A training centre for non-destructive testing needs a hand-moved ultrasonic immersion tank scanner. Students guide a probe over submerged samples, find flat-bottomed holes in reference blocks and watch the echoes on a portable flaw detector. The class must see probe and sample from all sides. The rig stands on an ordinary bench, unfixed, in fresh water and splashes at room temperature, and is used daily by beginners. The centre may later add motors to both horizontal axes without replacing the moving frame.

The maker is a small equipment workshop with general machining, fabrication and assembly. Its subcontractors cover castings, mouldings, printing, sheet metal, extrusions, coatings and glass.

| Need | Target or limit |
|---|---|
| Volume | 10 a year |
| Scanned area | at least 300 x 180 mm |
| Water path above the blocks | 10 to 120 mm; the probe must never strike them |
| Tool carried | 2 kg |
| Hand effort, horizontal | 15 N at most |
| Set height holds against | 20 N downward |
| Push at any end of travel | 200 N, the other hand steadying the frame |
| Probe axis | within 1° of vertical |
| Bench space with detector | 1000 x 500 mm |
| Height while scanning | 1000 mm |
| Mass, dry, with detector | 25 kg |
| Reference blocks | ASTM E127, 2 mm hole; metal travel 6.4, 19, 32 and 44.5 mm |
| Probes | UHF jack, 5/8-24 thread |
| Detector | BNC sockets, 50 ohm lead |
| Later motors | NEMA 23 face |
| Cost to make, without detector and probe | €2,500 |

---

**1. What students do to it**

Scanning itself loads the rig lightly. Three cases set the sizes: a 2 kg tool hanging beside its guide, a 200 N shove into a stop, and a probe let go above the blocks. The rig is also unfixed, so its own weight must keep it standing.

**2. Keep the scanner off the glass**

A bridge on the tank's rim would be the smallest layout, but a 200 N shove would then go into panes and silicone. A cantilever arm from one side leaves the view open. Yet the same rail, cantilevered 300 mm, bends almost seven times as far as one held at both ends over 400 mm.

I choose a gantry on its own welded stand, 504 x 330 mm and 385 high. The tank slides in from the left onto a 3 mm aluminium base plate, 552 x 418 mm, which is screwed under the feet so that the full tank's weight steadies the stand. The feet are bolted 18 mm off centre and swung clear of it; the closest one clears the glass by only 0.5 mm.

The tank is 470 x 260 x 345 mm, of 5 mm glass. With 255 mm of water the long pane sees about 0.3 x 0.0025 MPa x 255² / 5² = 2 MPa, which is low for float glass.

**3. Guides chosen for splashes and the budget**

Ball rails want machined seats and clean grease, and would strain the cost aim. Plain 12 mm steel rods are cheap. But the tool hangs 51 mm from the beam's centre and the wheel tracks lie 21.5 mm either side, so the nearer track carries 20 x 72.5 / 43 + 4 = 38 N, of which 4 N is half the carriage's weight. That bends a 12 mm rod 0.24 mm down over 400 mm, while the far rod is pulled 0.06 mm up, and tilts the tool by 0.30 / 43, or 0.4°, two fifths of the allowance.

A catalogue 20 x 40 aluminium V-rail, credited with only a tenth of a solid bar's stiffness, bends under 0.07 mm. It comes anodised and is only sawn and tapped. Two rails back to back make the beam, and two 500 mm rails carry the gantry.

Sixteen acetal wheels, 24 mm across, run on the rails' 90° ridges. Each holds two sealed 625 bearings. The lower wheels sit on eccentric nuts with 0.5 mm throw, which take up play.

The tube hangs only 10 mm from the middle of the gantry's 138 mm wheelbase, so its left and right wheels share the tool's weight 43 to 57.

**4. Travel that ends before the glass**

Gantry travel is 500 - 138 - 24 - 1 = 337 mm; the leading lower wheels then meet the end plates. Two turned stops in the beam's slot limit the carriage to 205 mm. At its ends the 19 mm tube is still 10.5 and 15.5 mm from the glass.

**5. A probe that stays where it is put**

A thumbscrew clamp would hold well, but a student who loosens it drops the probe. A screw slide adds cost and is slow over 100 mm. Two spring clips, 88 mm apart, grip the tube all the time instead. They squeeze slit acetal liners, so no steel rubs on the tube. Each jaw is formed 12° too far, and I estimate 270 N on the tube in all; at a friction of 0.2 it slides at 54 N, against 20 N of load and 4.5 N of weight. A greasy tube, with a friction of 0.1, still takes 27 N to slide. Jaws formed only 8° too far would give 185 N, and let it sink at 18.5 N.

Each jaw's end presses with 37 N on an arm of 14 mm. That loads the 24 x 0.6 mm strip with 37 x 14 / (24 x 0.6² / 6) = 360 MPa, under half of the 750 MPa or so at which half-hard 301 yields.

An acetal collar at the tube's top lands on the upper liner. The probe face is then 107 mm above the base plate and the block tops are at 100, so 7 mm remains under a probe that reaches 40 mm below the tube's socket. One longer than 47 mm would strike. So the workshop supplies a turned acetal sleeve with each such probe, as long as the probe's excess over 40 mm. It slips over the tube from below and stands between the upper liner and the collar, which then lands that much higher and keeps the 7 mm. The sleeve isn't in the model yet. As it can be left off, each longer probe must get its own tube before release, with probe and sleeve fixed to it.

The clips sit on a 4 mm stainless strip. Two dowels 84 mm apart set it plumb: 0.035 mm of play over 84 mm is 0.024°. The beam's screws have 5.2 mm holes, which limit its roll to 0.1 / 15.2 = 0.4° before it is squared.

**6. The signal path is also the structure**

The tube is 304 stainless, 19 x 1.5 x 450 mm. A soldered socket at each end takes a bought UHF connector. An insulated wire inside carries the pulse and the tube is the return. The lower socket takes probes with a matching 5/8-24 UHF jack, and an O-ring keeps the joint dry. An adapter leads to a 50 ohm BNC lead, which hangs in a free arch and draws slack from a loop on the bench.

**7. Blocks at one height**

A milled PVC support has six steps. The four blocks stand on the middle ones with their tops level, 95 mm above the tank floor, so one probe height serves all.

**8. Room for motors**

Side plates and carriage have NEMA 23 openings and six belt idlers. The idlers carry nothing while the rig is moved by hand. Two of their screw heads stand 2.75 mm proud under the carriage motor's flange, so that motor needs 3 mm spacers, which the model lacks.

**Making ten a year**

- Stand: S235 square tube, 25 x 1.5 mm, sawn, welded and lacquered. Rivet nuts give the thin wall threads.
- Side and end plates: 3 mm S235, laser cut and powder coated. Axle and beam holes are drilled in one jig.
- Base plate: 3 mm 6061 aluminium sheet, laser cut, and countersunk from below.
- Rails, cross members and carriage: bought profiles, sawn and drilled. The carriage section comes from a router kit's maker, so no die has to be paid for.
- Wheels and idlers: turned acetal. 160 wheels a year would not repay a mould.
- Liners: milled acetal, bore and back in one set-up.
- Clips: laser cut 301 spring strip, formed over a mandrel. Their tips are printed PA12.
- Sockets, collar, sleeves, stops, spacers and blocks: turned.
- Eccentric nuts: 303 bar, hexagon milled, spigot turned, tapped off centre.
- Search tube: sawn, reamed at both ends and polished.
- Bought: bearings, connectors, probe, detector, lead, panes, fasteners, and two C-clamps that also hold the right cross member.

**Assembly and service**

1. Weld and lacquer the stand; set the rivet nuts, and screw on the feet together with the base plate.
2. Press two bearings into each roller, with a shim between them.
3. Fit rollers to the side plates and the carriage, and strip, clips and liners to the carriage.
4. Bolt the beam to one side plate, slide on the carriage, add the stops and the second plate.
5. Slide the fixed rails through the wheels; add end plates and cross members.
6. Square the frame, set the eccentrics, screw it to the stand from above, and add the clamps.
7. Bond the tank, place support and blocks in it, and slide it onto the base plate from the left.
8. Solder and press the tube together, screw on the probe, lower it through the liners, connect the lead and fill.

The probe unscrews by hand. The tube lifts right out upward, which needs about 1.25 m of headroom.

**Check against the brief**

| Target | Verdict |
|---|---|
| 10 a year | met; no piece needs its own mould, die or press tool |
| 300 x 180 mm | met: 337 x 205 |
| Water path 10 to 120 mm, no strike | met in travel with a 40 mm probe, or a longer one with its sleeve: 7 to 160, stopped by the collar; missed for a probe over 47 mm long whose sleeve is left off, which stays open until it is fixed on; the collar's hold under a 200 N shove is to be tested |
| 2 kg tool | to be tested as a whole; the loaded beam rail alone bends under 0.07 mm |
| Effort 15 N | to be tested; 2 to 10 N expected |
| Holds 20 N | to be tested; by the estimated grip, even a greasy tube holds 0.1 x 270 - 4.5 = 22 N |
| 200 N at the stops | to be tested: about 55 MPa on the wheel rims with the carriage at mid-beam, and 69 at its rear stop, where one wheel takes 79% of the push; the tube's stop can pull on the jack's press fit, whose hold must be worked out first |
| Within 1° | to be tested after squaring |
| 1000 x 500 mm | met: 847 x 433 |
| 1000 mm high | met: about 888 with the probe at the surface |
| 25 kg | to be weighed: about 23, of which the base plate is 1.9 |
| Blocks, probe thread, BNC | met in sizes: the blocks less their 19 mm holes leave 6.4, 19.1, 31.8 and 44.5 mm, and the socket is cut 5/8-24; the blocks' echoes are to be tested against the standard |
| Motors | faces and idlers provided, the carriage's still without spacers; drives to be tested |
| Splashes, daily use | not shown: blackened screws, plain steel shims and ordinary 625 bearings can rust, and must become stainless; wheel wear is to be tested |
| Seen from all sides | met for probe and block tops: four glass walls, and tops 95 - 82.3 = 12.7 mm above the highest step; from the right one looks over the detector |
| €2,500 | not costed, which must be done before release; stock profiles, hand motion and friction clips serve it |

Trade-offs, of which I accept all but the lower clip's:

- The stand and gantry weigh only about 9 kg, and without the base plate would tip at roughly 90 x 200 / 556 = 32 N on a carriage stop. With the full tank's 38 kg on the plate, the rig tips at (90 + 380) x 200 / 556 = 169 N. At a friction of 0.3 on the bench it slides before that, near 0.3 x 490 = 147 N. Both are less than a 200 N shove, and an empty tank steadies it less, so the steadying hand is essential.
- If the rig does tip, each corner of the tank hangs about 95 N on the base plate, 24 mm from a foot's screw. A strip of it 50 mm wide then bears 95 x 24 / (50 x 3² / 6) = 30 MPa, which is low for this aluminium.
- Raising the tube takes about 59 N. The stand alone would lift its front feet near 60 N; with the base plate and a full tank, they lift near 60 x 470 / 90 = 313 N.
- With the tube at its lowest, a sideways push of about 200 x 88 / 501 = 35 N on the probe could force the tube out of the lower clip, which I expect to open at 200 N. Whether its jaws then spring right back is to be tested. This hazard stays open: the clip needs a keeper across its mouth.
- There is no tilt head, so a sloping sample must be shimmed.
- There is no position readout.

The probe in the model that follows reaches 40 mm, and so wears no sleeve.

design.py (build123d, millimetres) builds the pieces and their assembly, and ends with product, the parts list, where each made piece names the folder of its shop programs. Part 1 of 2:

FILE: design.py
"""Hand-moved ultrasonic immersion tank scanner: a V-wheel gantry on a welded stand carries a search tube over a glass tank."""

from collections import namedtuple
from math import acos, atan2, copysign, cos, degrees, hypot, pi, radians, sin, tan

from build123d import *


# ---- Standard sizes
M5, M5_CORE, M5_CLEAR, M5_PITCH = 5, 4.2, 5.5, 0.8
M3, M3_CLEAR, M3_PITCH = 3, 3.4, 0.5
M5_CLOSE, M3_CLOSE = 5.2, 3.1  # drilled holes that also locate
DOWEL_D, DOWEL_L, DOWEL_FIT = 3, 8, 0.02  # ISO 2338
WASHER_T, LARGE_WASHER_T = 1, 1.2  # M5: ISO 7089, DIN 9021
BEARING_D, BEARING_W, SHIM_T = 16, 5, 1  # bearing 625-2RS, shim DIN 988 5 x 10 x 1
NEMA23, NEMA23_PILOT, NEMA17 = 47.14, 38.4, 31  # motor faces, left empty on this hand-moved rig
UHF_D, UHF_PITCH, UHF_CORE = 15.875, 25.4 / 24, 14.75  # UHF coaxial, IEC 60169-12: 5/8-24 UNEF
UHF_PIN, UHF_PIN_L, UHF_NUT_L = 4, 11, 9.5  # UHF plug: the pin goes with the inside thread
UHF_BARREL_L, UHF_NOSE_D, UHF_NOSE_L, UHF_SOCKET_L = 12, 14.2, 1.5, 12.5  # UHF jack: the socket goes with the outside thread
UHF_RECESS_D, UHF_RECESS_L, UHF_NOTCH_W = 11.9, 1.2, 1.5  # the jack's notched mouth
BNC_D, BNC_BORE, BNC_PIN, BNC_ENTRY = 9.6, 8.3, 1.4, 8  # BNC, IEC 61169-8
STUD_D, STUD_SPAN, STUD_BACK, BAYONET_TURN = 2, 11, 4.2, 90  # BNC bayonet
EDGE = 0.5  # chamfer of turned edges
TIGHT = 0.08  # press fit in plastics

# ---- Stand
STAND_W, STAND_D, STAND_H, STAND_Y = 504, 330, 388, 11  # the height is from the bench, with the base plate
SQUARE, SQUARE_R = 25, 2.5
SQUARE_WALL = 1.5
PUCK_D, PUCK_H, PUCK_EDGE = 76, 25, 1.5
FOOT_OFFSET = 18  # the screw is off centre, so that each foot is set clear of the tank
FOOT_HOLE, FOOT_BORE_D, FOOT_BORE_DEPTH = 8.7, 16, 13  # the hole grips a spacer, on which the screw tightens; its washer sinks 1 into the rubber
BASE_W, BASE_D, BASE_T, BASE_R = 552, 418, 3, 30  # the plate under feet and tank
FOOT_TOP = BASE_T + PUCK_H
FOOT_SCREW_L, FOOT_SCREW_THREAD_L, FOOT_SCREW_HEAD_D = 35, 22, 10
LEG_PLUG_W, LEG_PLUG_T = 21.6, 5
LEG_L = STAND_H - SQUARE - FOOT_TOP
LEG_X, LEG_Y = (STAND_W - SQUARE) / 2, (STAND_D - SQUARE) / 2
LEGS = [(-LEG_X, STAND_Y - LEG_Y, -70), (LEG_X, STAND_Y - LEG_Y, -32), (-LEG_X, STAND_Y + LEG_Y, 90), (LEG_X, STAND_Y + LEG_Y, 90)]  # x, y, swing of the foot
STAND_SCREW_PITCH, STAND_BORE_D = 120, 9  # screws from above, sunk in each cross member's upper slot
RIVET_NUT_D, RIVET_NUT_L, RIVET_NUT_HEAD_D, RIVET_NUT_HOLE = 7, 10, 8, 7.05  # M5 with a flush head, as set
CLAMP_Y = (-121, 120)

# ---- Catalogue profiles of the 20 series, slot 6: the 20 x 20 and the MakerSlide V-rail are bought in anodised lengths, and only sawn and drilled
CELL = 20
SLOT_HALF = [(10.5, 3), (8.2, 3), (8.2, 5.6), (6.7, 5.6), (3.9, 2.8)]  # from the cell's centre: out, across
VOID_QUARTER = [(8.2, 2.8), (6.1, 2.8), (2.8, 6.1)]
RIDGE_H, RIDGE_OUT, RIDGE_R = 23, 2.5, 0.8  # 90 degree ridges: apex from the rail's centre, overhang, tip radius
PROFILE_R, PROFILE_CORNER_R = 0.4, 1
SLOT_FLOOR = SLOT_HALF[-1][0]
RAIL_L, BEAM_L, CROSS_L = 500, 400, 396
END_THREAD = 12
END_BREAK = 0.3  # chamfer of the cross members' sawn ends, which lie open to the hand

# ---- Wheels and idlers
WHEEL_D, WHEEL_W, WHEEL_ROOT_D, WHEEL_CHAMFER, WHEEL_ROOT_R = 24, 10, 19, 1, 0.4
IDLER_D, IDLER_FLANGE_D, IDLER_FLANGE_T = 18.5, 22, 1.5
SEAT_D, RIB_D, SEAT_LEAD = BEARING_D - TIGHT, 10.4, 0.3  # the rib between the two bearings centres the shim for the axle
SPACER_D, SPACER_BORE, SPACER_L = 9, 5.2, 11
AXLE_HOLE, ECCENTRIC_HOLE = 5.1, 7.7
ECCENTRIC_AF, ECCENTRIC_H, SPIGOT_D, SPIGOT_L, SPIGOT_LEAD = 8, 5, ECCENTRIC_HOLE - 0.05, 2.6, 0.2
ECCENTRIC_SEAT_D, ECCENTRIC_SEAT_T = 10.5, 1  # a flange under the hexagon bears 4 kN at 100 MPa
THROW, ECCENTRIC_SET = 0.5, 8  # each eccentric is turned so many degrees above level, and presses its wheel onto the ridge
STACK = 2 * BEARING_W + SHIM_T
WHEEL_OFF = WASHER_T + STACK / 2
WHEEL_Z = RIDGE_H + WHEEL_ROOT_D / 2
IDLER_PITCH, IDLER_Z = 44, 32

# ---- Fixed frame
PLATE_T = 3
RAIL_Z = 470
RAIL_Y = BEAM_L / 2 - WHEEL_OFF - CELL / 2
CROSS_X, CROSS_Z = (RAIL_L - CELL) / 2, STAND_H + CELL / 2
END_W, END_H, END_TOP_W, END_KNEE, END_R = 45, 115, 25, 62, 4
END_RAIL_X = CROSS_L / 2 - RAIL_Y
END_SLOT_X = (10, 35)
END_BELT_HOLE, END_BELT_Z = 4, 109

# ---- Gantry; the side plate's sizes are from its middle and from the rail's centre
GANTRY_X = 59
SIDE_W, SIDE_TOP, SIDE_BOTTOM, SIDE_R = 158, 121, -43, 20
SIDE_SLANT_X, SIDE_SLANT_Z = 41, 50
LOBE_R, LOBE_DROP = 12, 3
SIDE_WHEELBASE = 138
MOTOR_X, MOTOR_Z = 15, 67
BEAM_DX, BEAM_DZ, BEAM_PITCH = -41, 89, 23
BELT_SLOT_L, BELT_SLOT_W, CHAIN_HOLE_Z = 13, 7, 115
SMALL_HOLE = 3
SMALL_HOLES = [(-40, 4), (-40, -6), (-3, -6), (44, -6), (70, 4), (70, -6)]
BEAM_X, BEAM_Z = GANTRY_X + BEAM_DX, RAIL_Z + BEAM_DZ
GANTRY_REACH = (RAIL_L - SIDE_WHEELBASE - WHEEL_D) / 2 - THROW  # the lower wheels lead by their throw, and meet the end plates with both rims
GANTRY_RANGE = (-GANTRY_REACH - GANTRY_X, GANTRY_REACH - GANTRY_X)

# ---- Carriage; heights from the beam's centre. Its closed section is the router kit's, and comes from the kit's maker with the V-rail
CARRIAGE_L, CARRIAGE_WALL, CARRIAGE_WHEELBASE = 116, 4, 92
INNER_WHEELBASE = 60  # the motor wall's lower wheels stand closer, so that a driver passes to each lower axle
CARRIAGE_IN = (BEAM_PITCH + CELL) / 2 + WHEEL_OFF
CARRIAGE_OUT = CARRIAGE_IN + CARRIAGE_WALL
WEB_Z, WEB_T, WEB_R = 52, 3, 2.5
MOTOR_WALL_TOP, TOOL_WALL_TOP = 74, 79
TOOL_WALL_BOTTOM = -79  # with the lower web
CARRIAGE_MOTOR_Z, MOTOR_RECESS, DRIVER_HOLE = 45, 7, 8
CARRIAGE_RANGE = (-93, 112)  # two stops keep the tube 10 or more from the glass
STOP_D, STOP_L = 12, 10.5  # wide enough to stand on both lips of the slot

# ---- Tube holder; heights from the beam's centre
STRIP_W, STRIP_T, STRIP_TOP, STRIP_BOTTOM, STRIP_R = 25, 4, 93, -78, 8
STRIP_BOLT_Z, STRIP_DOWEL_Z = (32, -66), (70, -14)
DOWEL_SLOT_L, DOWEL_SLOT_W = 4, 3.05  # the upper dowel locates the strip; the lower one stands in this slot, and only sets it plumb
CLIP_Z = (52, -36)
CLIP_T, CLIP_H, CLIP_R, CLIP_SCREW_PITCH = 0.6, 24, 2.4, 14
CLIP_STANDOFF = 15  # strip to tube axis
CLIP_GRIP = 0.05  # each jaw is formed this much inside the liner's radius
CLIP_LEAN, CLIP_WRAP, CLIP_FLARE = 20, 45, 100  # degrees
# Each jaw presses with 37 N at its end, and seats the tube in the liner's back: 270 N on the tube in all, which slides at 54 N with a friction of 0.2.
CLIP_PRELOAD = 12  # degrees that the arc of each jaw is formed further; an empty liner closes to 18.4
CLIP_NECK, TONGUE_L, TONGUE_H = 1, 12, 14
TONGUE_Z = (TONGUE_H - CLIP_H) / 2
TIP_D, TIP_H, TIP_OUT, TIP_LEAN = 11, 20, 7, 13
TIP_PLAY = 0.5  # filled with epoxy
LINER_LIP = 2  # below the clip
LINER_H = CLIP_H + LINER_LIP
LINER_WALL, LINER_SLIT = 1.5, 7  # the slit passes the clip's screws, but not the tube: 200 N sideways opens it
LINER_BACK_W, LINER_FLOOR, LINER_BORE_D = 8, 2, 6  # the clip's screws hold the liner by its back
LINER_LEAD, LINER_LEAD_ANGLE = 0.8, 30  # a funnel at each end

# ---- Search tube
TUBE_D, TUBE_WALL, TUBE_L = 19, 1.5, 450
TUBE_X = BEAM_X + CARRIAGE_OUT + STRIP_T + CLIP_STANDOFF
PROBE_Z = 166  # the transducer's face, as set
SOCKET_L = 21.5
TUBE_SEAT_D, TUBE_SEAT_L = 16.3, 14  # both ends are reamed
SOCKET_SPIGOT_D, SOCKET_SPIGOT_L = TUBE_SEAT_D - 0.1, 12  # solder gap 0.05
NOSE_D, NOSE_L = 18, 2  # a 14 degree cone opens the liners as the tube is lowered
SEAL_BORE, SEAL_DEPTH, SOCKET_THREAD_END, SOCKET_FLOOR = 16.4, 3, 12.2, 15
TOP_FLANGE_T, NECK_D, NECK_L = 1.5, 16.2, 2.6  # seat of the collar, which this flange and the jack's trap
TOP_SHOULDER = TOP_FLANGE_T + NECK_L
SHANK_D, SHANK_L, SHANK_SEAT_D = 12.7, 10, 12.63  # knurled shank of the press-in UHF plug and jack, and its reamed seat
PLUG_FLANGE_D, PLUG_FLANGE_T, JACK_FLANGE_D, JACK_FLANGE_T = 14.4, 2.8, 18, 1.5
RELIEF_D, RELIEF_L = 14, 2.15  # thread relief, and the groove of O-ring 14 x 1.5
INSULATOR_D, CONTACT_D, CONTACT_MOUTH = 10, 6, 4.6
UHF_PLUG_L, UHF_JACK_L = PLUG_FLANGE_T + SHANK_L, UHF_BARREL_L + JACK_FLANGE_T + SHANK_L
FINGER_D, FINGER_L, FINGER_BORE, SLIT_W = 5.2, 8, 4.2, 1.5
LAND_D, LAND_L = UHF_PIN - 0.08, 2  # the pin spreads the four fingers at this land, and each presses with about 1 N
CUP_D, CUP_BORE, CUP_L = 3, 1.2, 4  # solder cup
COLLAR_D, COLLAR_H, COLLAR_GROOVE_W, COLLAR_GROOVE_D = 23, 8, 2, 22
COLLAR_PLAY, COLLAR_RECESS_D = 0.1, 18.6  # the adapter's nut reaches into the recess
ADAPTER_D, ADAPTER_CROWN, ADAPTER_H, ADAPTER_KNURL = 18, 2.5, 17.5, 7  # heights from its mating face
PLUG_D, PLUG_H, BOOT_L, LEAD_D = 14, 10, 44, 2.8
TIE_Z, TIE_D, TIE_W, TIE_T, TIE_TAIL, TIE_DROOP = 31, 9.8, 1.8, 0.8, 12, 40  # cable tie on the upper boot

# ---- Bought immersion transducer, 5 MHz, unfocused, with a UHF jack; heights from its face
CASE_D, CASE_L, RING_D, RING_L, RING_LEAD = 16, 32, 18, 8, 2
CASE_H = CASE_L + RING_L + UHF_BARREL_L
CASE_BORE, CASE_BORE_L = 14, 17
FACE_T, FACE_SKIRT = 0.13, 2  # lapped flat and a quarter wave thick by the probe's maker; its skirt seals the case
PIEZO_D, PIEZO_T = 12.7, 0.4
BACKING_L, BACKING_NOTCH, BACKING_CHAMFER, BACKING_HOLE = 14, 6, 3, 2
EPOXY_SEAT_BORE = 8
CONDUCTOR_D, FINE_WIRE_D = 1, 0.3  # insulated with PTFE, and enamelled
SOCKET_Z = PROBE_Z + CASE_L + RING_L
TUBE_Z = SOCKET_Z + SOCKET_L
TUBE_TOP = TUBE_Z + TUBE_L
TUBE_RANGE = (BEAM_Z + CLIP_Z[0] + CLIP_H / 2 - (TUBE_TOP + TOP_FLANGE_T), BEAM_Z + CLIP_Z[0] - CLIP_H / 2 - SOCKET_Z)  # the probe is under water in the lowest 150

# ---- Tank; it is filled 255 deep in use, and drawn dry
TANK_W, TANK_H, TANK_Y, GLASS_T = 470, 345, 12, 5
TANK_D, SEAM, BOND = 260, 3, 1  # depth, silicone fillet and bond line
PANE_H, END_PANE_L = TANK_H - GLASS_T - BOND, TANK_D - 2 * (GLASS_T + BOND)
TANK_FLOOR = BASE_T + GLASS_T
SUPPORT_X, SUPPORT_Y, SUPPORT_L, STEP = -152, -42, 297, 51
BLOCK_D, BLOCK_TOP = 50.8, 95  # ASTM E127 blocks, their tops level
BLOCK_L = (25.4, 38.1, 50.8, 63.5)
STEP_H = [BLOCK_TOP - length for length in (12.7, *BLOCK_L, 88.9)]
STEP_X = [0, *(SUPPORT_L - k * STEP for k in range(5, -1, -1))]
FLAT_HOLE_D, FLAT_HOLE_L = 2, 19  # No. 5 flat-bottom hole
BLOCK_PLUG_D, BLOCK_PLUG_L, BLOCK_PLUG_TIGHT, BLOCK_PLUG_SUNK = 6, 4, 0.03, 0.5  # knurled, and sunk so that the block stands flat
SPARE_PUCK = (-190.5, -40)

# ---- Flaw detector; across and up its face, from the lower left corner
DETECTOR_X, DETECTOR_Y, DETECTOR_TILT = 331, -39, 22
DETECTOR_W, DETECTOR_T, DETECTOR_EDGE_R = 238, 45, 8  # right end and back
DETECTOR_H, DETECTOR_HUMP = 148, 164
SCREEN_AT, SCREEN_W, SCREEN_H = (144, 75), 120, 90
NAV_AT, NAV_D = (45, 122), 40
SOFT_KEYS = [(x, 94) for x in (39, 52, 65)]
KEYS = [(x, 82 - 12.5 * row) for x in (43, 62) for row in range(4)]
POWER_AT, KEYPAD_EDGE, FASCIA_DEPTH = (43, 31), 79, 3
KEY, SOFT_KEY, ROUND_KEY, KEY_RIM = (14, 8), (9, 6), (10, 10), 1
LAMP, LAMPS = (4, 1.5), [(71, 128 - 7.5 * row) for row in range(3)]
JACK_X, JACK_Z, JACK_L, JACK_NUT = (163, 195), -30, 18, (7, 3)
BAY_W, BAY_H, BAY_WALL = 80, 20, 9  # the sockets stand in a bay that is open to the top and the back, with a finger's room round each plug
STRAP_PATH = [(5.5, 131), (-20, 103), (-28, 61), (-18, 20), (10, -2), (42, -2)]
STRAP_TAIL = [(6, 133.1), (-16, 125), (-30, 107), (-39, 92), (-45, 87)]
STRAP_RINGS = [Pos(6, 131, 0.6), Location((36, -0.6, 0.7), (90, 0, 0))]
PROP_Y, PROP_W, PROP_D, PROP_LEAN = 100, 100, 8, 22

BASE = (Align.CENTER, Align.CENTER, Align.MIN)
HANG = (Align.CENTER, Align.CENTER, Align.MAX)
BOTH = (-1, 1)
FLIP = Rot(180, 0, 0)
X, Y, Z = Vector(1, 0, 0), Vector(0, 1, 0), Vector(0, 0, 1)


# ---------------------------------------------------------------- Sketches
def half_section(*points):
    """Half of a round piece's section, from (radius, height) corners."""
    with BuildSketch(Plane.XZ) as section:
        with BuildLine():
            Polyline(*points, close=True)
        make_face()
    return section.sketch


def rounded_outline(*corners):
    """A polygon from (x, y, corner radius)."""
    with BuildSketch() as outline:
        Polygon(*[corner[:2] for corner in corners], align=None)
        for x, y, radius in corners:
            if radius:
                fillet(outline.vertices().sort_by_distance((x, y, 0))[0], radius)
    return outline.sketch


def slot_section(closed=False):
    """A T-slot that opens toward +x; closed, it is the void behind a plain face."""
    half = SLOT_HALF[2:] if closed else SLOT_HALF
    return rounded_outline(*[(u, v, PROFILE_R) for u, v in half], *[(u, -v, PROFILE_R) for u, v in half[::-1]])


def cross_section():
    slot = slot_section()
    with BuildSketch() as section:
        RectangleRounded(CELL, CELL, PROFILE_CORNER_R)
        with PolarLocations(0, 4):
            add(slot, mode=Mode.SUBTRACT)
        Circle(M5_CORE / 2, mode=Mode.SUBTRACT)
    return section.sketch


def rail_section():
    """20 x 40 with two V ridges along its +x face."""
    face = CELL / 2
    upper = [(face, CELL - RIDGE_OUT - 0.5, PROFILE_R), (face + RIDGE_OUT, CELL - 0.5, PROFILE_R), (face + RIDGE_OUT, RIDGE_H - RIDGE_OUT, PROFILE_R),
             (face, RIDGE_H, RIDGE_R), (face - (RIDGE_H - CELL), CELL, PROFILE_R), (-face, CELL, PROFILE_CORNER_R)]
    outline = rounded_outline(*upper, *[(u, -v, r) for u, v, r in upper[::-1]])
    void_half = VOID_QUARTER + [(-u, v) for u, v in VOID_QUARTER[::-1]]
    void = rounded_outline(*[(s * u, s * v, PROFILE_R) for s in BOTH for u, v in void_half])
    slot, closed_slot = slot_section(), slot_section(closed=True)
    with BuildSketch() as section:
        add(outline)
        with Locations(*[Location((0, v), way) for v, way in ((face, 0), (face, 90), (face, 180), (-face, 180), (-face, 270))]):
            add(slot, mode=Mode.SUBTRACT)
        with Locations((0, -face)):
            add(closed_slot, mode=Mode.SUBTRACT)
        add(void, mode=Mode.SUBTRACT)
        with Locations((face, -face)):  # drill guide groove
            Rectangle(0.7, 0.7, rotation=45, mode=Mode.SUBTRACT)
        with GridLocations(0, CELL, 1, 2):
            Circle(M5_CORE / 2, mode=Mode.SUBTRACT)
    return section.sketch


def carriage_section():
    inner, outer, web = CARRIAGE_IN, CARRIAGE_OUT, WEB_Z + WEB_T
    tip = PROFILE_CORNER_R
    outline = rounded_outline((-outer, -web, WEB_R), (inner, -web, WEB_R), (inner, TOOL_WALL_BOTTOM, tip), (outer, TOOL_WALL_BOTTOM, tip),
                              (outer, TOOL_WALL_TOP, tip), (inner, TOOL_WALL_TOP, tip), (inner, web, WEB_R), (-inner, web, WEB_R),
                              (-inner, MOTOR_WALL_TOP, tip), (-outer, MOTOR_WALL_TOP, tip))
    with BuildSketch() as section:
        add(outline)
        RectangleRounded(2 * inner, 2 * WEB_Z, WEB_R, mode=Mode.SUBTRACT)
    return section.sketch


def square_tube_section():
    with BuildSketch() as section:
        RectangleRounded(SQUARE, SQUARE, SQUARE_R)
        RectangleRounded(SQUARE - 2 * SQUARE_WALL, SQUARE - 2 * SQUARE_WALL, SQUARE_R - SQUARE_WALL, mode=Mode.SUBTRACT)
    return section.sketch


# ---------------------------------------------------------------- Stand
def mitred_tube(length):
    """Along x, with its long side toward -y."""
    section = Plane.YZ * square_tube_section()
    with BuildPart() as tube:
        extrude(section, length / 2, both=True)
        for s in BOTH:
            split(bisect_by=Plane((s * (length - SQUARE) / 2, 0, 0), z_dir=(-s, -1, 0)))
    return tube.part


def make_long_tube():
    return mitred_tube(STAND_W)


STAND_HOLES = [(s * STAND_SCREW_PITCH / 2, LEG_X - CROSS_X) for s in BOTH]


def make_short_tube():
    blank = mitred_tube(STAND_D)
    with BuildPart() as tube:
        add(blank)
        with Locations(*[(x, y, SQUARE / 2) for x, y in STAND_HOLES]):  # for the rivet nuts
            CounterSinkHole(RIVET_NUT_HOLE / 2, RIVET_NUT_HEAD_D / 2, SQUARE / 2, 90)
    return tube.part


def make_leg():
    section = square_tube_section()
    with BuildPart() as leg:
        extrude(section, LEG_L)
    return leg.part


def make_leg_plug():
    with BuildPart() as plug:
        with BuildSketch():
            RectangleRounded(LEG_PLUG_W, LEG_PLUG_W, SQUARE_WALL)
        extrude(amount=LEG_PLUG_T)
        Hole(M5 / 2)
    return plug.part


def make_foot():
    with BuildPart() as foot:
        Cylinder(PUCK_D / 2, PUCK_H, align=BASE)
        chamfer(foot.edges().filter_by(GeomType.CIRCLE), PUCK_EDGE)
        with Locations((-FOOT_OFFSET, 0)):
            Hole(FOOT_HOLE / 2)
            Cylinder(FOOT_BORE_D / 2, FOOT_BORE_DEPTH, align=BASE, mode=Mode.SUBTRACT)
    return foot.part


def make_foot_spacer():
    """Between the base plate and the foot's washer."""
    return ring(SPACER_D, SPACER_BORE, PUCK_H - SPACER_L - LARGE_WASHER_T)


def make_base_plate():
    """Its top is at z = 0; the foot screws are sunk in its underside."""
    with BuildPart() as plate:
        with BuildSketch():
            RectangleRounded(BASE_W, BASE_D, BASE_R)
        extrude(amount=-BASE_T)
        with Locations(*[Plane((x, y - STAND_Y, -BASE_T), z_dir=-Z) for x, y, _ in LEGS]):
            CounterSinkHole(M5_CLEAR / 2, FOOT_SCREW_HEAD_D / 2, counter_sink_angle=90)
    return plate.part


# ---------------------------------------------------------------- Rails and plates
STAND_SCREW_Y = [STAND_Y + s * STAND_SCREW_PITCH / 2 for s in BOTH]


def make_cross_member():
    """Along z; y is up."""
    section = cross_section()
    with BuildPart() as member:
        extrude(section, CROSS_L / 2, both=True)
        chamfer(member.faces().filter_by(Axis.Z).edges(), END_BREAK)
        with Locations(*[Plane((0, CELL / 2, along), z_dir=Y) for along in STAND_SCREW_Y]):
            CounterBoreHole(M5_CLEAR / 2, STAND_BORE_D / 2, CELL / 2 - SLOT_FLOOR)
    return member.part


def v_rail(length):
    section = rail_section()
    with BuildPart() as rail:
        extrude(section, length / 2, both=True)
        with Locations(*[(0, v * CELL / 2, s * (length - END_THREAD) / 2) for v in BOTH for s in BOTH]):
            Cylinder(M5 / 2, END_THREAD, mode=Mode.SUBTRACT)
    return rail.part


def make_fixed_rail():
    return v_rail(RAIL_L)


def make_beam_rail():
    return v_rail(BEAM_L)


def make_end_plate():
    outline = rounded_outline((0, 0, END_R), (END_W, 0, END_R), (END_W, END_KNEE, END_R), (END_TOP_W, END_H, END_R), (0, END_H, END_R))
    with BuildPart() as plate:
        extrude(outline, PLATE_T)
        with Locations(*[(x, CELL / 2) for x in END_SLOT_X], *[(END_RAIL_X, RAIL_Z - STAND_H + s * CELL / 2) for s in BOTH]):
            Hole(M5_CLEAR / 2)
        with Locations((END_RAIL_X, END_BELT_Z)):
            Hole(END_BELT_HOLE / 2)
    return plate.part


SIDE_WHEEL_HOLES = [(s * SIDE_WHEELBASE / 2, WHEEL_Z) for s in BOTH]
SIDE_IDLER_HOLES = [(MOTOR_X + s * IDLER_PITCH / 2, IDLER_Z) for s in BOTH]
SIDE_AXLE_HOLES = SIDE_WHEEL_HOLES + SIDE_IDLER_HOLES
SIDE_ECCENTRIC_HOLES = [(s * SIDE_WHEELBASE / 2, -WHEEL_Z) for s in BOTH]
SIDE_BEAM_HOLES = [(BEAM_DX + s * BEAM_PITCH / 2, BEAM_DZ + t * CELL / 2) for s in BOTH for t in BOTH]
NEMA17_HOLES = [(MOTOR_X + s * NEMA17 / 2, MOTOR_Z + t * NEMA17 / 2) for s in BOTH for t in BOTH]


def make_side_plate():
    half, lobe_z = SIDE_W / 2, SIDE_BOTTOM - LOBE_DROP + LOBE_R
    outline = rounded_outline((LOBE_R - half, SIDE_BOTTOM, 0), (half - LOBE_R, SIDE_BOTTOM, 0), (half, lobe_z, 0), (half, SIDE_SLANT_Z, SIDE_R),
                              (SIDE_SLANT_X, SIDE_TOP, SIDE_R), (-half, SIDE_TOP, SIDE_R), (-half, lobe_z, 0))
    with BuildPart() as plate:
        with BuildSketch():
            add(outline)
            with Locations(*[(s * (half - LOBE_R), lobe_z) for s in BOTH]):
                Circle(LOBE_R)
            with Locations((BEAM_DX - BEAM_PITCH / 2, BEAM_DZ)):
                SlotOverall(BELT_SLOT_L, BELT_SLOT_W, mode=Mode.SUBTRACT)
        extrude(amount=PLATE_T)
        with Locations((MOTOR_X, MOTOR_Z)):
            Hole(NEMA23_PILOT / 2)
            with GridLocations(NEMA23, NEMA23, 2, 2):
                Hole(AXLE_HOLE / 2)
        with Locations(*SIDE_BEAM_HOLES):
            Hole(M5_CLOSE / 2)
        with Locations(*SIDE_AXLE_HOLES, (BEAM_DX - BEAM_PITCH / 2, CHAIN_HOLE_Z)):
            Hole(AXLE_HOLE / 2)
        with Locations(*SIDE_ECCENTRIC_HOLES):
            Hole(ECCENTRIC_HOLE / 2)
        with Locations(*SMALL_HOLES, *NEMA17_HOLES):
            Hole(SMALL_HOLE / 2)
    return plate.part


# ---------------------------------------------------------------- Carriage and wheels
# Holes in the carriage's walls, as (along the beam, height); side -1 is the motor wall, side 1 the tool wall
CARRIAGE_AXLE_HOLES = [(s * CARRIAGE_WHEELBASE / 2, WHEEL_Z) for s in BOTH]
CARRIAGE_ECCENTRIC_HOLES = {side: [(s * (base / 2 - THROW), -WHEEL_Z) for s in BOTH] for side, base in zip(BOTH, (INNER_WHEELBASE, CARRIAGE_WHEELBASE))}
CARRIAGE_IDLER_HOLES = [(s * IDLER_PITCH / 2, IDLER_Z) for s in BOTH]
CARRIAGE_MOTOR_HOLES = [(s * NEMA23 / 2, CARRIAGE_MOTOR_Z + t * NEMA23 / 2) for s in BOTH for t in BOTH]
CARRIAGE_STRIP_HOLES = [(0, z) for z in STRIP_BOLT_Z]
CARRIAGE_DOWEL_HOLES = [(0, z) for z in STRIP_DOWEL_Z]


def make_carriage():
    """Extruded along z; y is up, and the tool wall is at +x."""
    section = carriage_section()
    with BuildPart() as carriage:
        extrude(section, CARRIAGE_L / 2, both=True)
        for side, offset_x in zip(BOTH, (CARRIAGE_IN, -CARRIAGE_OUT)):
            with BuildSketch(Plane.ZY.offset(offset_x)):
                with Locations(*CARRIAGE_AXLE_HOLES):
                    Circle(AXLE_HOLE / 2)
                with Locations(*CARRIAGE_ECCENTRIC_HOLES[side]):
                    Circle(ECCENTRIC_HOLE / 2)
                with Locations(*CARRIAGE_ECCENTRIC_HOLES[-side]):  # driver holes
                    Circle(DRIVER_HOLE / 2)
        with BuildSketch(Plane.ZY.offset(CARRIAGE_IN)):
            with Locations(*CARRIAGE_IDLER_HOLES):
                Circle(AXLE_HOLE / 2)
            with Locations(*CARRIAGE_MOTOR_HOLES):
                Circle(M5_CLEAR / 2)
        with BuildSketch(Plane.ZY.offset(-CARRIAGE_OUT)):
            with Locations(*CARRIAGE_STRIP_HOLES):
                Circle(M5_CLEAR / 2)
            with Locations(*CARRIAGE_DOWEL_HOLES):
                Circle((DOWEL_D - DOWEL_FIT) / 2)
        extrude(amount=CARRIAGE_WALL, mode=Mode.SUBTRACT)
        with BuildSketch(Plane.ZY.offset(CARRIAGE_OUT)):
            with Locations((0, CARRIAGE_MOTOR_Z)):
                Circle(NEMA23_PILOT / 2)
        extrude(amount=-MOTOR_RECESS, mode=Mode.SUBTRACT)
    return carriage.part


def roller_bore():
    """Half the bore of a wheel or idler, from its middle outward: rib, bearing seat, lead-in."""
    return [(RIB_D / 2, SHIM_T / 2), (SEAT_D / 2, SHIM_T / 2), (SEAT_D / 2, WHEEL_W / 2 - SEAT_LEAD), (SEAT_D / 2 + SEAT_LEAD, WHEEL_W / 2)]


def make_v_wheel():
    rim, side, groove = WHEEL_D / 2, WHEEL_W / 2, (WHEEL_D - WHEEL_ROOT_D) / 2
    half = roller_bore() + [(rim - WHEEL_CHAMFER, side), (rim, side - WHEEL_CHAMFER), (rim, groove)]
    section = half_section(*half, (WHEEL_ROOT_D / 2, 0), *[(r, -z) for r, z in half[::-1]])
    with BuildPart() as wheel:
        revolve(section, Axis.Z)
        fillet(wheel.edges().filter_by(GeomType.CIRCLE).filter_by_position(Axis.Z, -0.1, 0.1), WHEEL_ROOT_R)
    return wheel.part


def make_idler():
    side, track = WHEEL_W / 2, WHEEL_W / 2 - IDLER_FLANGE_T
    half = roller_bore() + [(IDLER_FLANGE_D / 2, side), (IDLER_FLANGE_D / 2, track), (IDLER_D / 2, track)]
    section = half_section(*half, *[(r, -z) for r, z in half[::-1]])
    with BuildPart() as idler:
        revolve(section, Axis.Z)
    return idler.part


def make_spacer():
    with BuildPart() as spacer:
        Cylinder(SPACER_D / 2, SPACER_L, align=BASE)
        Hole(SPACER_BORE / 2)
    return spacer.part


def make_carriage_stop():
    with BuildPart() as stop:
        Cylinder(STOP_D / 2, STOP_L, align=BASE)
        chamfer(stop.edges().sort_by(Axis.Z)[-1], EDGE)
        Hole(SPACER_BORE / 2)
    return stop.part


def make_eccentric_nut():
    with BuildPart() as nut:
        with BuildSketch():
            RegularPolygon(ECCENTRIC_AF / 2, 6, major_radius=False)
        extrude(amount=ECCENTRIC_H)
        Cone(ECCENTRIC_AF / 2 + ECCENTRIC_H - SPIGOT_LEAD, ECCENTRIC_AF / 2 - SPIGOT_LEAD, ECCENTRIC_H, align=BASE, mode=Mode.INTERSECT)
        Cylinder(ECCENTRIC_SEAT_D / 2, ECCENTRIC_SEAT_T, align=BASE)
        Cylinder(SPIGOT_D / 2, SPIGOT_L, align=HANG)
        chamfer(nut.edges().sort_by(Axis.Z)[0], SPIGOT_LEAD)
        with Locations((THROW, 0)):
            Hole(M5 / 2)
    return nut.part


# ---------------------------------------------------------------- Tube holder
CLIP_SCREWS = [(0, z + s * CLIP_SCREW_PITCH / 2) for z in CLIP_Z for s in BOTH]
DOWEL_HOLE_AT, DOWEL_SLOT_AT = CARRIAGE_DOWEL_HOLES


def make_clip_strip():
    with BuildPart() as strip:
        with BuildSketch():
            with Locations((0, (STRIP_TOP + STRIP_BOTTOM) / 2)):
                RectangleRounded(STRIP_W, STRIP_TOP - STRIP_BOTTOM, STRIP_R)
            with Locations(DOWEL_SLOT_AT):
                SlotOverall(DOWEL_SLOT_L, DOWEL_SLOT_W, rotation=90, mode=Mode.SUBTRACT)
        extrude(amount=STRIP_T)
        with Locations(*CARRIAGE_STRIP_HOLES):
            Hole(M5_CLEAR / 2)
        with Locations(DOWEL_HOLE_AT):
            Hole((DOWEL_D + DOWEL_FIT) / 2)
        with Locations(*CLIP_SCREWS):
            Hole(M3 / 2)
    return strip.part


LINER_R, LINER_BACK = TUBE_D / 2 + LINER_WALL, CLIP_STANDOFF - CLIP_T
LINER_SCREW_Z = [(s * CLIP_SCREW_PITCH - CLIP_H) / 2 for s in BOTH]


def liner_outline():
    """Round in front, with two tangent flanks that run to the flat back."""
    corner = (-LINER_BACK, LINER_BACK_W / 2)
    touch = degrees(atan2(corner[1], corner[0]) - acos(LINER_R / hypot(*corner)))
    with BuildSketch() as outline:
        with BuildLine():
            front = CenterArc((0, 0), LINER_R, -touch, 2 * touch)
            Polyline(front @ 1, corner, (corner[0], -corner[1]), front @ 0)
        make_face()
    return outline.sketch


def make_clip_liner():
    """A slit acetal bush between the jaws and the tube; its top is at z = 0."""
    outline, bore, lead = liner_outline(), TUBE_D / 2, LINER_LEAD / tan(radians(LINER_LEAD_ANGLE))
    way = half_section((0, 0), (bore + LINER_LEAD, 0), (bore, -lead), (bore, lead - LINER_H), (bore + LINER_LEAD, -LINER_H), (0, -LINER_H))
    with BuildPart() as liner:
        extrude(outline, -LINER_H)
        revolve(way, Axis.Z, mode=Mode.SUBTRACT)
        with Locations((LINER_R, 0)):
            Box(LINER_R, LINER_SLIT, LINER_H, align=HANG, mode=Mode.SUBTRACT)
        with Locations(*[Plane((0, 0, z), z_dir=X) for z in LINER_SCREW_Z]):
            CounterBoreHole(M3_CLOSE / 2, LINER_BORE_D / 2, LINER_BACK - LINER_FLOOR)
    return liner.part


JAW_R = LINER_R - CLIP_GRIP
LEAN = radians(CLIP_LEAN)
CLIP_LEG = (CLIP_STANDOFF - JAW_R * sin(LEAN) - CLIP_T - CLIP_R * (1 - sin(LEAN))) / cos(LEAN)
CLIP_BASE = (JAW_R - CLIP_R) * cos(LEAN) - CLIP_LEG * sin(LEAN)
# One jaw from the middle of the base: straight, then the bend's angle (+ toward the tube) and inner radius
CLIP_BENDS = [(CLIP_BASE, 90 - CLIP_LEAN, CLIP_R), (CLIP_LEG, CLIP_LEAN + CLIP_WRAP, JAW_R), (CLIP_NECK, -CLIP_WRAP - CLIP_FLARE, CLIP_R)]


def jaw_line(depth, bends):
    """One jaw through the given bends, at a depth below the face that meets the liner."""
    at, way = Vector(CLIP_T - depth, 0), Vector(0, 1)
    with BuildLine(mode=Mode.PRIVATE) as line:
        for straight, angle, radius in bends:
            run = Line(at, at + way * straight)
            bend = JernArc(run @ 1, way, radius + (depth if angle > 0 else CLIP_T - depth), -angle)
            at, way = bend @ 1, bend % 1
        Line(at, at + way * CLIP_NECK)
    return line.line, at + way * CLIP_NECK


TONGUE_ROOT = jaw_line(CLIP_T / 2, CLIP_BENDS)[1]
TONGUES = [Location((TONGUE_ROOT.X, s * TONGUE_ROOT.Y, TONGUE_Z), s * CLIP_FLARE) for s in BOTH]
TIPS = [tongue * Location((TIP_OUT, 0, -TIP_PLAY / 2), 90 + s * 90) for s, tongue in zip(BOTH, TONGUES)]


def jaw_section(bends):
    (inside, inside_end), (outside, outside_end) = jaw_line(0, bends), jaw_line(CLIP_T, bends)
    with BuildSketch() as section:
        with BuildLine():
            add([*inside.edges(), *outside.edges()])
            Line((0, 0), (CLIP_T, 0))
            Line(inside_end, outside_end)
        make_face()
    return section.sketch


def make_spring_clip():
    """Its jaws have the full height; only the tongues flare out."""
    jaw, flared = jaw_section(CLIP_BENDS[:-1]), Pos(0, 0, TONGUE_Z) * jaw_section(CLIP_BENDS)
    with BuildPart() as clip:
        extrude(jaw, CLIP_H / 2, both=True)
        extrude(flared, TONGUE_H / 2, both=True)
        mirror(about=Plane.XZ)
        with Locations(*TONGUES):
            Box(TONGUE_L, CLIP_T, TONGUE_H, align=(Align.MIN, Align.CENTER, Align.CENTER))
        with BuildSketch(Plane.YZ):
            with GridLocations(0, CLIP_SCREW_PITCH, 1, 2):
                Circle(M3_CLEAR / 2)
        extrude(amount=CLIP_T, mode=Mode.SUBTRACT)
    return clip.part


def make_clip_tip():
    """Slotted right through, so that it fits either jaw."""
    with BuildPart() as tip:
        Cylinder(TIP_D / 2, TIP_H, rotation=(-TIP_LEAN, 0, 0))
        chamfer(tip.edges().filter_by(GeomType.CIRCLE), EDGE)
        Box(2 * TIP_D, CLIP_T + TIP_PLAY, TONGUE_H + TIP_PLAY, mode=Mode.SUBTRACT)
    return tip.part


# ---------------------------------------------------------------- Search tube
def make_search_tube():
    with BuildPart() as tube:
        Cylinder(TUBE_D / 2, TUBE_L, align=BASE)
        Hole(TUBE_D / 2 - TUBE_WALL)
        with Locations((0, 0, 0), (0, 0, TUBE_L - TUBE_SEAT_L)):
            Cylinder(TUBE_SEAT_D / 2, TUBE_SEAT_L, align=BASE, mode=Mode.SUBTRACT)
    return tube.part


def make_lower_socket():
    """The coupling nut of the UHF plug that is pressed into it."""
    top, spigot = SOCKET_L + SOCKET_SPIGOT_L, SOCKET_SPIGOT_D / 2
    section = half_section((SEAL_BORE / 2 + 0.3, 0), (NOSE_D / 2, 0), (TUBE_D / 2, NOSE_L), (TUBE_D / 2, SOCKET_L), (spigot, SOCKET_L), (spigot, top - EDGE),
                           (spigot - EDGE, top), (SHANK_SEAT_D / 2, top), (SHANK_SEAT_D / 2, SEAL_DEPTH), (SEAL_BORE / 2, SEAL_DEPTH), (SEAL_BORE / 2, 0.6))
    with BuildPart() as socket:
        revolve(section, Axis.Z)
        for d, depth in ((UHF_D, SOCKET_THREAD_END), (UHF_CORE, SOCKET_FLOOR)):
            Cylinder(d / 2, depth, align=BASE, mode=Mode.SUBTRACT)
    return socket.part


def make_top_socket():
    spigot, seat = SOCKET_SPIGOT_D / 2, SHANK_SEAT_D / 2
    section = half_section((seat, -SOCKET_SPIGOT_L), (spigot - EDGE, -SOCKET_SPIGOT_L), (spigot, EDGE - SOCKET_SPIGOT_L), (spigot, 0), (TUBE_D / 2, 0),
                           (TUBE_D / 2, TOP_FLANGE_T), (NECK_D / 2, TOP_FLANGE_T), (NECK_D / 2, TOP_SHOULDER - EDGE), (NECK_D / 2 - EDGE, TOP_SHOULDER),
                           (seat + EDGE, TOP_SHOULDER), (seat, TOP_SHOULDER - EDGE))
    with BuildPart() as socket:
        revolve(section, Axis.Z)
    return socket.part


def make_collar():
    with BuildPart() as collar:
        Cylinder(COLLAR_D / 2, COLLAR_H, align=BASE)
        chamfer(collar.edges().filter_by(GeomType.CIRCLE), EDGE)
        with Locations((0, 0, COLLAR_H)):
            CounterBoreHole((NECK_D + COLLAR_PLAY) / 2, COLLAR_RECESS_D / 2, COLLAR_H - NECK_L + COLLAR_PLAY)
        with BuildSketch(Plane.XY.offset(COLLAR_H / 2)):
            Circle(COLLAR_D)
            Circle(COLLAR_GROOVE_D / 2, mode=Mode.SUBTRACT)
        extrude(amount=COLLAR_GROOVE_W / 2, both=True, mode=Mode.SUBTRACT)
    return collar.part


# ---------------------------------------------------------------- Bought UHF connectors; each has its mating face at z = 0
def knurl(d, height, teeth=36):
    """The grooves of a straight knurl, from z = 0 up."""
    with BuildPart() as grooves:
        with PolarLocations(d / 2, teeth):
            Box(0.5, 0.5, height, rotation=(0, 0, 45), align=BASE)
    return grooves.part


def uhf_barrel():
    """A jack's barrel: relief, thread, plain nose and recessed mouth with four notches."""
    with BuildPart() as barrel:
        Cylinder(RELIEF_D / 2, UHF_BARREL_L, align=HANG)
        Cylinder(UHF_NOSE_D / 2, UHF_NOSE_L, align=HANG)
        with Locations((0, 0, -UHF_NOSE_L)):
            Cylinder(UHF_D / 2, UHF_BARREL_L - UHF_NOSE_L - RELIEF_L, align=HANG)
        CounterBoreHole(INSULATOR_D / 2, UHF_RECESS_D / 2, UHF_RECESS_L)
        with PolarLocations(0, 2, angular_range=180):
            Box(UHF_D, UHF_NOTCH_W, UHF_RECESS_L, align=HANG, mode=Mode.SUBTRACT)
    return barrel.part


def press_in_body(flange_d, flange_t):
    with BuildPart() as body:
        Cylinder(SHANK_D / 2, flange_t + SHANK_L, align=HANG)
        chamfer(body.edges().sort_by(Axis.Z)[0], EDGE)
        Cylinder(flange_d / 2, flange_t, align=HANG)
        Hole(INSULATOR_D / 2)
    return body.part


def solder_cup(z):
    return Pos(0, 0, z - CUP_L) * ring(CUP_D, CUP_BORE, CUP_L)


def make_uhf_jack():
    barrel, body = uhf_barrel(), Pos(0, 0, -UHF_BARREL_L) * press_in_body(JACK_FLANGE_D, JACK_FLANGE_T)
    with BuildPart() as jack:
        add([barrel, body])
    return jack.part


def make_insulator():
    with BuildPart() as insulator:
        with Locations((0, 0, -UHF_RECESS_L)):
            Cylinder(INSULATOR_D / 2, UHF_JACK_L - UHF_RECESS_L, align=HANG)
        Hole(CONTACT_D / 2)
    return insulator.part


def make_socket_contact():
    cup = solder_cup(-UHF_JACK_L)
    with BuildPart() as contact:
        with Locations((0, 0, -UHF_JACK_L)):
            Cylinder(CONTACT_D / 2, UHF_JACK_L - UHF_RECESS_L - FINGER_L, align=BASE)
        add(cup)
        with Locations((0, 0, -UHF_RECESS_L)):
            Cylinder(FINGER_D / 2, FINGER_L, align=HANG)
            CounterSinkHole(LAND_D / 2, CONTACT_MOUTH / 2, FINGER_L, 90)
            with Locations(Rot(0, 0, -45), Rot(0, 0, 45)):
                Box(SLIT_W, CONTACT_D, FINGER_L, align=HANG, mode=Mode.SUBTRACT)
        with Locations((0, 0, -UHF_SOCKET_L)):
            Cylinder(FINGER_BORE / 2, UHF_SOCKET_L - UHF_RECESS_L - LAND_L, align=BASE, mode=Mode.SUBTRACT)
    return contact.part


def make_uhf_plug():
    return press_in_body(PLUG_FLANGE_D, PLUG_FLANGE_T)


def make_plug_insulator():
    with BuildPart() as insulator:
        Cylinder(INSULATOR_D / 2, UHF_PLUG_L, align=HANG)
        Hole(UHF_PIN / 2)
    return insulator.part


def make_probe_pin():
    """The plug's pin, which enters the probe."""
    cup = solder_cup(-UHF_PLUG_L)
    with BuildPart() as pin:
        Cylinder(UHF_PIN / 2, UHF_PIN_L, align=BASE)
        chamfer(pin.edges().sort_by(Axis.Z)[-1], EDGE)
        Cylinder(UHF_PIN / 2, UHF_PLUG_L, align=HANG)
        add(cup)
    return pin.part


# ---------------------------------------------------------------- Bought transducer; its face is at z = 0
def make_transducer_case():
    shoulder = CASE_L + RING_L
    section = half_section((CASE_BORE / 2, 0), (CASE_D / 2, 0), (CASE_D / 2, CASE_L - RING_LEAD / 2), (RING_D / 2, CASE_L + RING_LEAD / 2), (RING_D / 2, shoulder),
                           (INSULATOR_D / 2, shoulder), (INSULATOR_D / 2, CASE_BORE_L), (CASE_BORE / 2, CASE_BORE_L))
    barrel, grooves = Pos(0, 0, CASE_H) * uhf_barrel(), Pos(0, 0, CASE_L) * knurl(RING_D, RING_L - 1)
    with BuildPart() as case:
        revolve(section, Axis.Z)
        add(barrel)
        add(grooves, mode=Mode.SUBTRACT)
    return case.part


def make_backing():
    """Tungsten in epoxy; its notched rear scatters the disc's backward wave."""
    with BuildPart() as backing:
        Cylinder(PIEZO_D / 2, BACKING_L, align=BASE)
        chamfer(backing.edges().sort_by(Axis.Z)[-1], BACKING_CHAMFER)
        with Locations((0, 0, BACKING_L)):
            CounterSinkHole(BACKING_HOLE / 2, BACKING_NOTCH / 2, counter_sink_angle=90)
    return backing.part


def make_piezo_disc():
    with BuildPart() as disc:
        Cylinder(PIEZO_D / 2, PIEZO_T, align=BASE)
    return disc.part


def make_epoxy_seat():
    """A sleeve that centres the backing in the case, and stands on the bore's floor."""
    cone = FACE_T + PIEZO_T + BACKING_L - BACKING_CHAMFER
    section = half_section((PIEZO_D / 2, FACE_SKIRT), (CASE_BORE / 2, FACE_SKIRT), (CASE_BORE / 2, CASE_BORE_L), (EPOXY_SEAT_BORE / 2, CASE_BORE_L),
                           (EPOXY_SEAT_BORE / 2, cone + (PIEZO_D - EPOXY_SEAT_BORE) / 2), (PIEZO_D / 2, cone))
    with BuildPart() as seat:
        revolve(section, Axis.Z)
    return seat.part


def make_face_layer():
    with BuildPart() as layer:
        Cylinder(CASE_BORE / 2, FACE_SKIRT, align=BASE)
        with Locations((0, 0, FACE_T)):
            Cylinder(PIEZO_D / 2, FACE_SKIRT, align=BASE, mode=Mode.SUBTRACT)
        with Locations((PIEZO_D / 2, 0, FACE_T)):  # where the ground wire is cast in
            Box(CASE_BORE - PIEZO_D + EDGE, EDGE, FACE_SKIRT, align=BASE, mode=Mode.SUBTRACT)
    return layer.part


# ---------------------------------------------------------------- Tank and what stands in it
def pane(length, width):
    with BuildPart() as glass:
        Box(length, width, GLASS_T)
    return glass.part


def make_bottom_pane():
    return pane(TANK_W, TANK_D)


def make_long_pane():
    return pane(TANK_W, PANE_H)


def make_end_pane():
    return pane(END_PANE_L, PANE_H)


def make_silicone_seam():
    inside = (TANK_W - 2 * GLASS_T, TANK_D - 2 * GLASS_T)
    with BuildPart() as water_room:
        Box(*inside, 2 * TANK_H, align=BASE)
        chamfer(water_room.edges(), SEAM)
    with BuildPart() as seam:
        Box(*inside, BOND + PANE_H, align=BASE)
        Box(TANK_W, TANK_D, BOND, align=BASE)
        with GridLocations(0, END_PANE_L + BOND, 1, 2):
            Box(TANK_W, BOND, BOND + PANE_H, align=BASE)
        add(water_room.part, mode=Mode.SUBTRACT)
    return seam.part


def make_stepped_support():
    with BuildPart() as support:
        with BuildSketch(Plane.XZ):
            for start, end, height in zip(STEP_X, STEP_X[1:], STEP_H):
                with Locations((start, 0)):
                    Rectangle(end - start, height, align=Align.MIN)
        extrude(amount=STEP / 2, both=True)
    return support.part


def reference_block(length):
    with BuildPart() as block:
        Cylinder(BLOCK_D / 2, length, align=BASE)
        chamfer(block.edges().filter_by(GeomType.CIRCLE), EDGE)
        Cylinder(FLAT_HOLE_D / 2, FLAT_HOLE_L, align=BASE, mode=Mode.SUBTRACT)
        Cylinder(BLOCK_PLUG_D / 2, BLOCK_PLUG_SUNK + BLOCK_PLUG_L, align=BASE, mode=Mode.SUBTRACT)
    return block.part


def make_block_0025():
    return reference_block(BLOCK_L[0])


def make_block_0075():
    return reference_block(BLOCK_L[1])


def make_block_0125():
    return reference_block(BLOCK_L[2])


def make_block_0175():
    return reference_block(BLOCK_L[3])


def make_block_plug():
    with BuildPart() as plug:
        Cylinder((BLOCK_PLUG_D + BLOCK_PLUG_TIGHT) / 2, BLOCK_PLUG_L, align=BASE)
        chamfer(plug.edges().sort_by(Axis.Z)[-1], 0.4)
    return plug.part


def make_spare_puck():
    with BuildPart() as puck:
        Cylinder(PUCK_D / 2, PUCK_H, align=BASE)
        chamfer(puck.edges().filter_by(GeomType.CIRCLE), PUCK_EDGE)
    return puck.part


# ---------------------------------------------------------------- Standard parts
def ring(outside, bore, height):
    with BuildPart() as part:
        Cylinder(outside / 2, height, align=BASE)
        Hole(bore / 2)
    return part.part


def make_washer():
    """ISO 7089 M5."""
    return ring(10, 5.3, WASHER_T)


def make_large_washer():
    """DIN 9021 M5."""
    return ring(15, 5.3, LARGE_WASHER_T)


def make_shim():
    return ring(10, 5.1, SHIM_T)


def make_inner_ring():
    """Bearing 625."""
    return ring(8.5, M5, BEARING_W)


def make_button_screw(length):
    """ISO 7380 M5."""
    with BuildPart() as screw:
        with BuildSketch(Plane.XZ):
            with BuildLine():
                Polyline((1.9, 2.75), (0, 2.75), (0, -length), (1.9, -length), (M5 / 2, 0.6 - length), (M5 / 2, 0), (4.75, 0), (4.75, 0.4))
                RadiusArc((4.75, 0.4), (1.9, 2.75), -5.5)
            make_face()
        revolve(axis=Axis.Z)
        with BuildSketch(Plane.XY.offset(2.75)):
            RegularPolygon(1.5, 6, major_radius=False)
        extrude(amount=-2, mode=Mode.SUBTRACT)
    return screw.part


def make_clip_screw():
    """ISO 7045 M3 x 6."""
    with BuildPart() as screw:
        Cylinder(2.8, 2.4, align=BASE)
        fillet(screw.edges().sort_by(Axis.Z)[-1], 1.3)
        Cylinder(M3 / 2, 6, align=HANG)
        with Locations((0, 0, 2.4)):
            Box(3, 0.7, 3, mode=Mode.SUBTRACT)
            Box(0.7, 3, 3, mode=Mode.SUBTRACT)
    return screw.part


def make_stand_screw():
    """ISO 4762 M5 x 25."""
    with BuildPart() as screw:
        Cylinder(4.25, 5, align=BASE)
        chamfer(screw.edges().sort_by(Axis.Z)[-1], 0.4)
        Cylinder(M5 / 2, 25, align=HANG)
        chamfer(screw.edges().sort_by(Axis.Z)[0], 0.6)
        with BuildSketch(Plane.XY.offset(5)):
            RegularPolygon(2, 6, major_radius=False)
        extrude(amount=-2.75, mode=Mode.SUBTRACT)
    return screw.part


def make_foot_screw():
    """ISO 10642 M5 x 35; its head is flush at z = 0."""
    head, shank = FOOT_SCREW_HEAD_D / 2, M5 / 2
    section = half_section((0, 0), (head, 0), (shank, shank - head), (shank, 0.6 - FOOT_SCREW_L), (1.9, -FOOT_SCREW_L), (0, -FOOT_SCREW_L))
    with BuildPart() as screw:
        revolve(section, Axis.Z)
        with BuildSketch():
            RegularPolygon(1.5, 6, major_radius=False)
        extrude(amount=-1.9, mode=Mode.SUBTRACT)
    return screw.part


def make_rivet_nut():
    """Its head is flush at z = 0; the bulge under the wall is left out."""
    body, head = RIVET_NUT_D / 2, RIVET_NUT_HEAD_D / 2
    section = half_section((head, 0), (body, body - head), (body, -RIVET_NUT_L), (M5 / 2, -RIVET_NUT_L), (M5 / 2, -3), (M5_CLEAR / 2, -3), (M5_CLEAR / 2, 0))
    with BuildPart() as nut:
        revolve(section, Axis.Z)
    return nut.part

def make_dowel():
    """ISO 2338."""
    with BuildPart() as pin:
        Cylinder(DOWEL_D / 2, DOWEL_L, align=BASE)
        chamfer(pin.edges().filter_by(GeomType.CIRCLE), 0.3)
    return pin.part


def make_lock_nut():
    """ISO 7040 M5."""
    turned = half_section((0, 0), (4, 0), (4.7, 0.5), (4.7, 4.2), (4, 4.7), (3.75, 4.7), (3.2, 6.2), (0, 6.2))
    with BuildPart() as nut:
        with BuildSketch():
            RegularPolygon(4, 6, major_radius=False)
        extrude(amount=6.2)
        revolve(turned, Axis.Z, mode=Mode.INTERSECT)
        Hole(M5 / 2)
    return nut.part


SLOT_NUT_HALF = [(2.85, -0.3), (2.85, -1.8), (5.1, -1.8), (5.1, -3.3), (3.1, -5.3)]


def make_slot_nut():
    """M5 for slot 6, along x; z = 0 is the extrusion's face."""
    with BuildPart() as nut:
        with BuildSketch(Plane.YZ):
            Polygon(*[(-u, v) for u, v in SLOT_NUT_HALF], *SLOT_NUT_HALF[::-1], align=None)
        extrude(amount=5, both=True)
        Hole(M5 / 2)
    return nut.part


def make_outer_ring():
    """Bearing 625, with its two seals."""
    with BuildPart() as outer:
        Cylinder(BEARING_D / 2, BEARING_W, align=BASE)
        Hole(4.3)
        with Locations((0, 0, 0), (0, 0, BEARING_W)):
            Cylinder(6.5, 0.6, mode=Mode.SUBTRACT)
    return outer.part


def make_o_ring():
    with BuildPart() as seal:
        Torus(7.75, 0.75)
    return seal.part


# ---------------------------------------------------------------- Bought units
CLAMP_GAP, CLAMP_SCREW_D, CLAMP_BOSS = SQUARE + CELL, 8, (9, 22)


def make_clamp_frame():
    """2 inch C-clamp; the anvil's face is at the origin, the back toward -x."""
    low, high = (CLAMP_GAP + z for z in CLAMP_BOSS)
    bow = Plane.XZ * rounded_outline((0, -12, 0), (0, -2, 0), (-18, -2, 4), (-18, low, 4), (0, low, 0), (0, high - 2, 0), (-31, high + 3, 13), (-31, -12, 12))
    web = rounded_outline((-22, 0, 2), (-22, low + 4, 2), (-27, low + 4, 2), (-27, 0, 2))
    with BuildPart() as frame:
        extrude(bow, 4.5, both=True)
        for s in BOTH:
            extrude(Plane.XZ.offset(s * 4.5) * web, 2, both=True, mode=Mode.SUBTRACT)
        Cylinder(6, 12, align=HANG)
        with Locations((0, 0, low)):
            Cylinder(7, high - low, align=BASE)
            Cylinder(CLAMP_SCREW_D / 2, high - low, align=BASE, mode=Mode.SUBTRACT)
    return frame.part


def make_clamp_spindle():
    """Swivel pad, screw and tommy bar; the pad's face is at the origin."""
    section = half_section((0, 0), (6.5, 0), (6.5, 2), (3, 5), (3, 6), (CLAMP_SCREW_D / 2, 7), (CLAMP_SCREW_D / 2, 61), (3, 62), (0, 62))
    with BuildPart() as spindle:
        revolve(section, Axis.Z)
        with Locations(Plane.YZ.shift_origin((0, 0, 57)).offset(4)):
            Cylinder(1.75, 38)
            with Locations((0, 0, -18), (0, 0, 18)):
                Cylinder(2.3, 5)
    return spindle.part


def bnc_barrel(length):
    """With its two bayonet studs; the mouth is at z = 0."""
    with BuildPart() as barrel:
        Cylinder(BNC_D / 2, length, align=HANG)
        with Locations((0, 0, -STUD_BACK)):
            Cylinder(STUD_D / 2, STUD_SPAN, rotation=(90, 0, 0))
    return barrel.part


def make_detector_socket():
    barrel = bnc_barrel(JACK_L)
    with BuildPart() as jack:
        add(barrel)
        with Locations((0, 0, -JACK_L)):  # panel nut
            Cylinder(*JACK_NUT, align=BASE)
        Cylinder(BNC_BORE / 2, 5, align=HANG, mode=Mode.SUBTRACT)
        Cylinder(2.3, 5, align=HANG)
        Cylinder(BNC_PIN / 2, 4, align=HANG, mode=Mode.SUBTRACT)
    return jack.part


def make_adapter():
    """UHF plug to BNC jack; its mating face is at z = 0."""
    barrel = Pos(0, 0, ADAPTER_H) * bnc_barrel(ADAPTER_H)
    grooves = Pos(0, 0, ADAPTER_CROWN - ADAPTER_KNURL) * knurl(ADAPTER_D, ADAPTER_KNURL)
    with BuildPart() as adapter:
        with Locations((0, 0, ADAPTER_CROWN)):
            Cylinder(ADAPTER_D / 2, ADAPTER_CROWN + UHF_NUT_L, align=HANG)
        chamfer(adapter.edges().sort_by(Axis.Z)[-1], 0.8)
        add(grooves, mode=Mode.SUBTRACT)
        Cylinder(5.5, ADAPTER_H - 11, align=BASE)
        add(barrel)
        Cylinder(UHF_D / 2, UHF_NUT_L, align=HANG, mode=Mode.SUBTRACT)
        Hole(BNC_BORE / 2)
    return adapter.part


def make_adapter_dielectric():
    return ring(BNC_BORE, CUP_D, ADAPTER_H - 1)


def make_adapter_pin():
    length = ADAPTER_H - 1
    with BuildPart() as pin:
        Cylinder(UHF_PIN / 2, UHF_PIN_L, align=HANG)
        chamfer(pin.edges().sort_by(Axis.Z)[0], EDGE)
        Cylinder(CUP_D / 2, length, align=BASE)
        with Locations((0, 0, length)):
            Hole(BNC_PIN / 2, 4)
    return pin.part
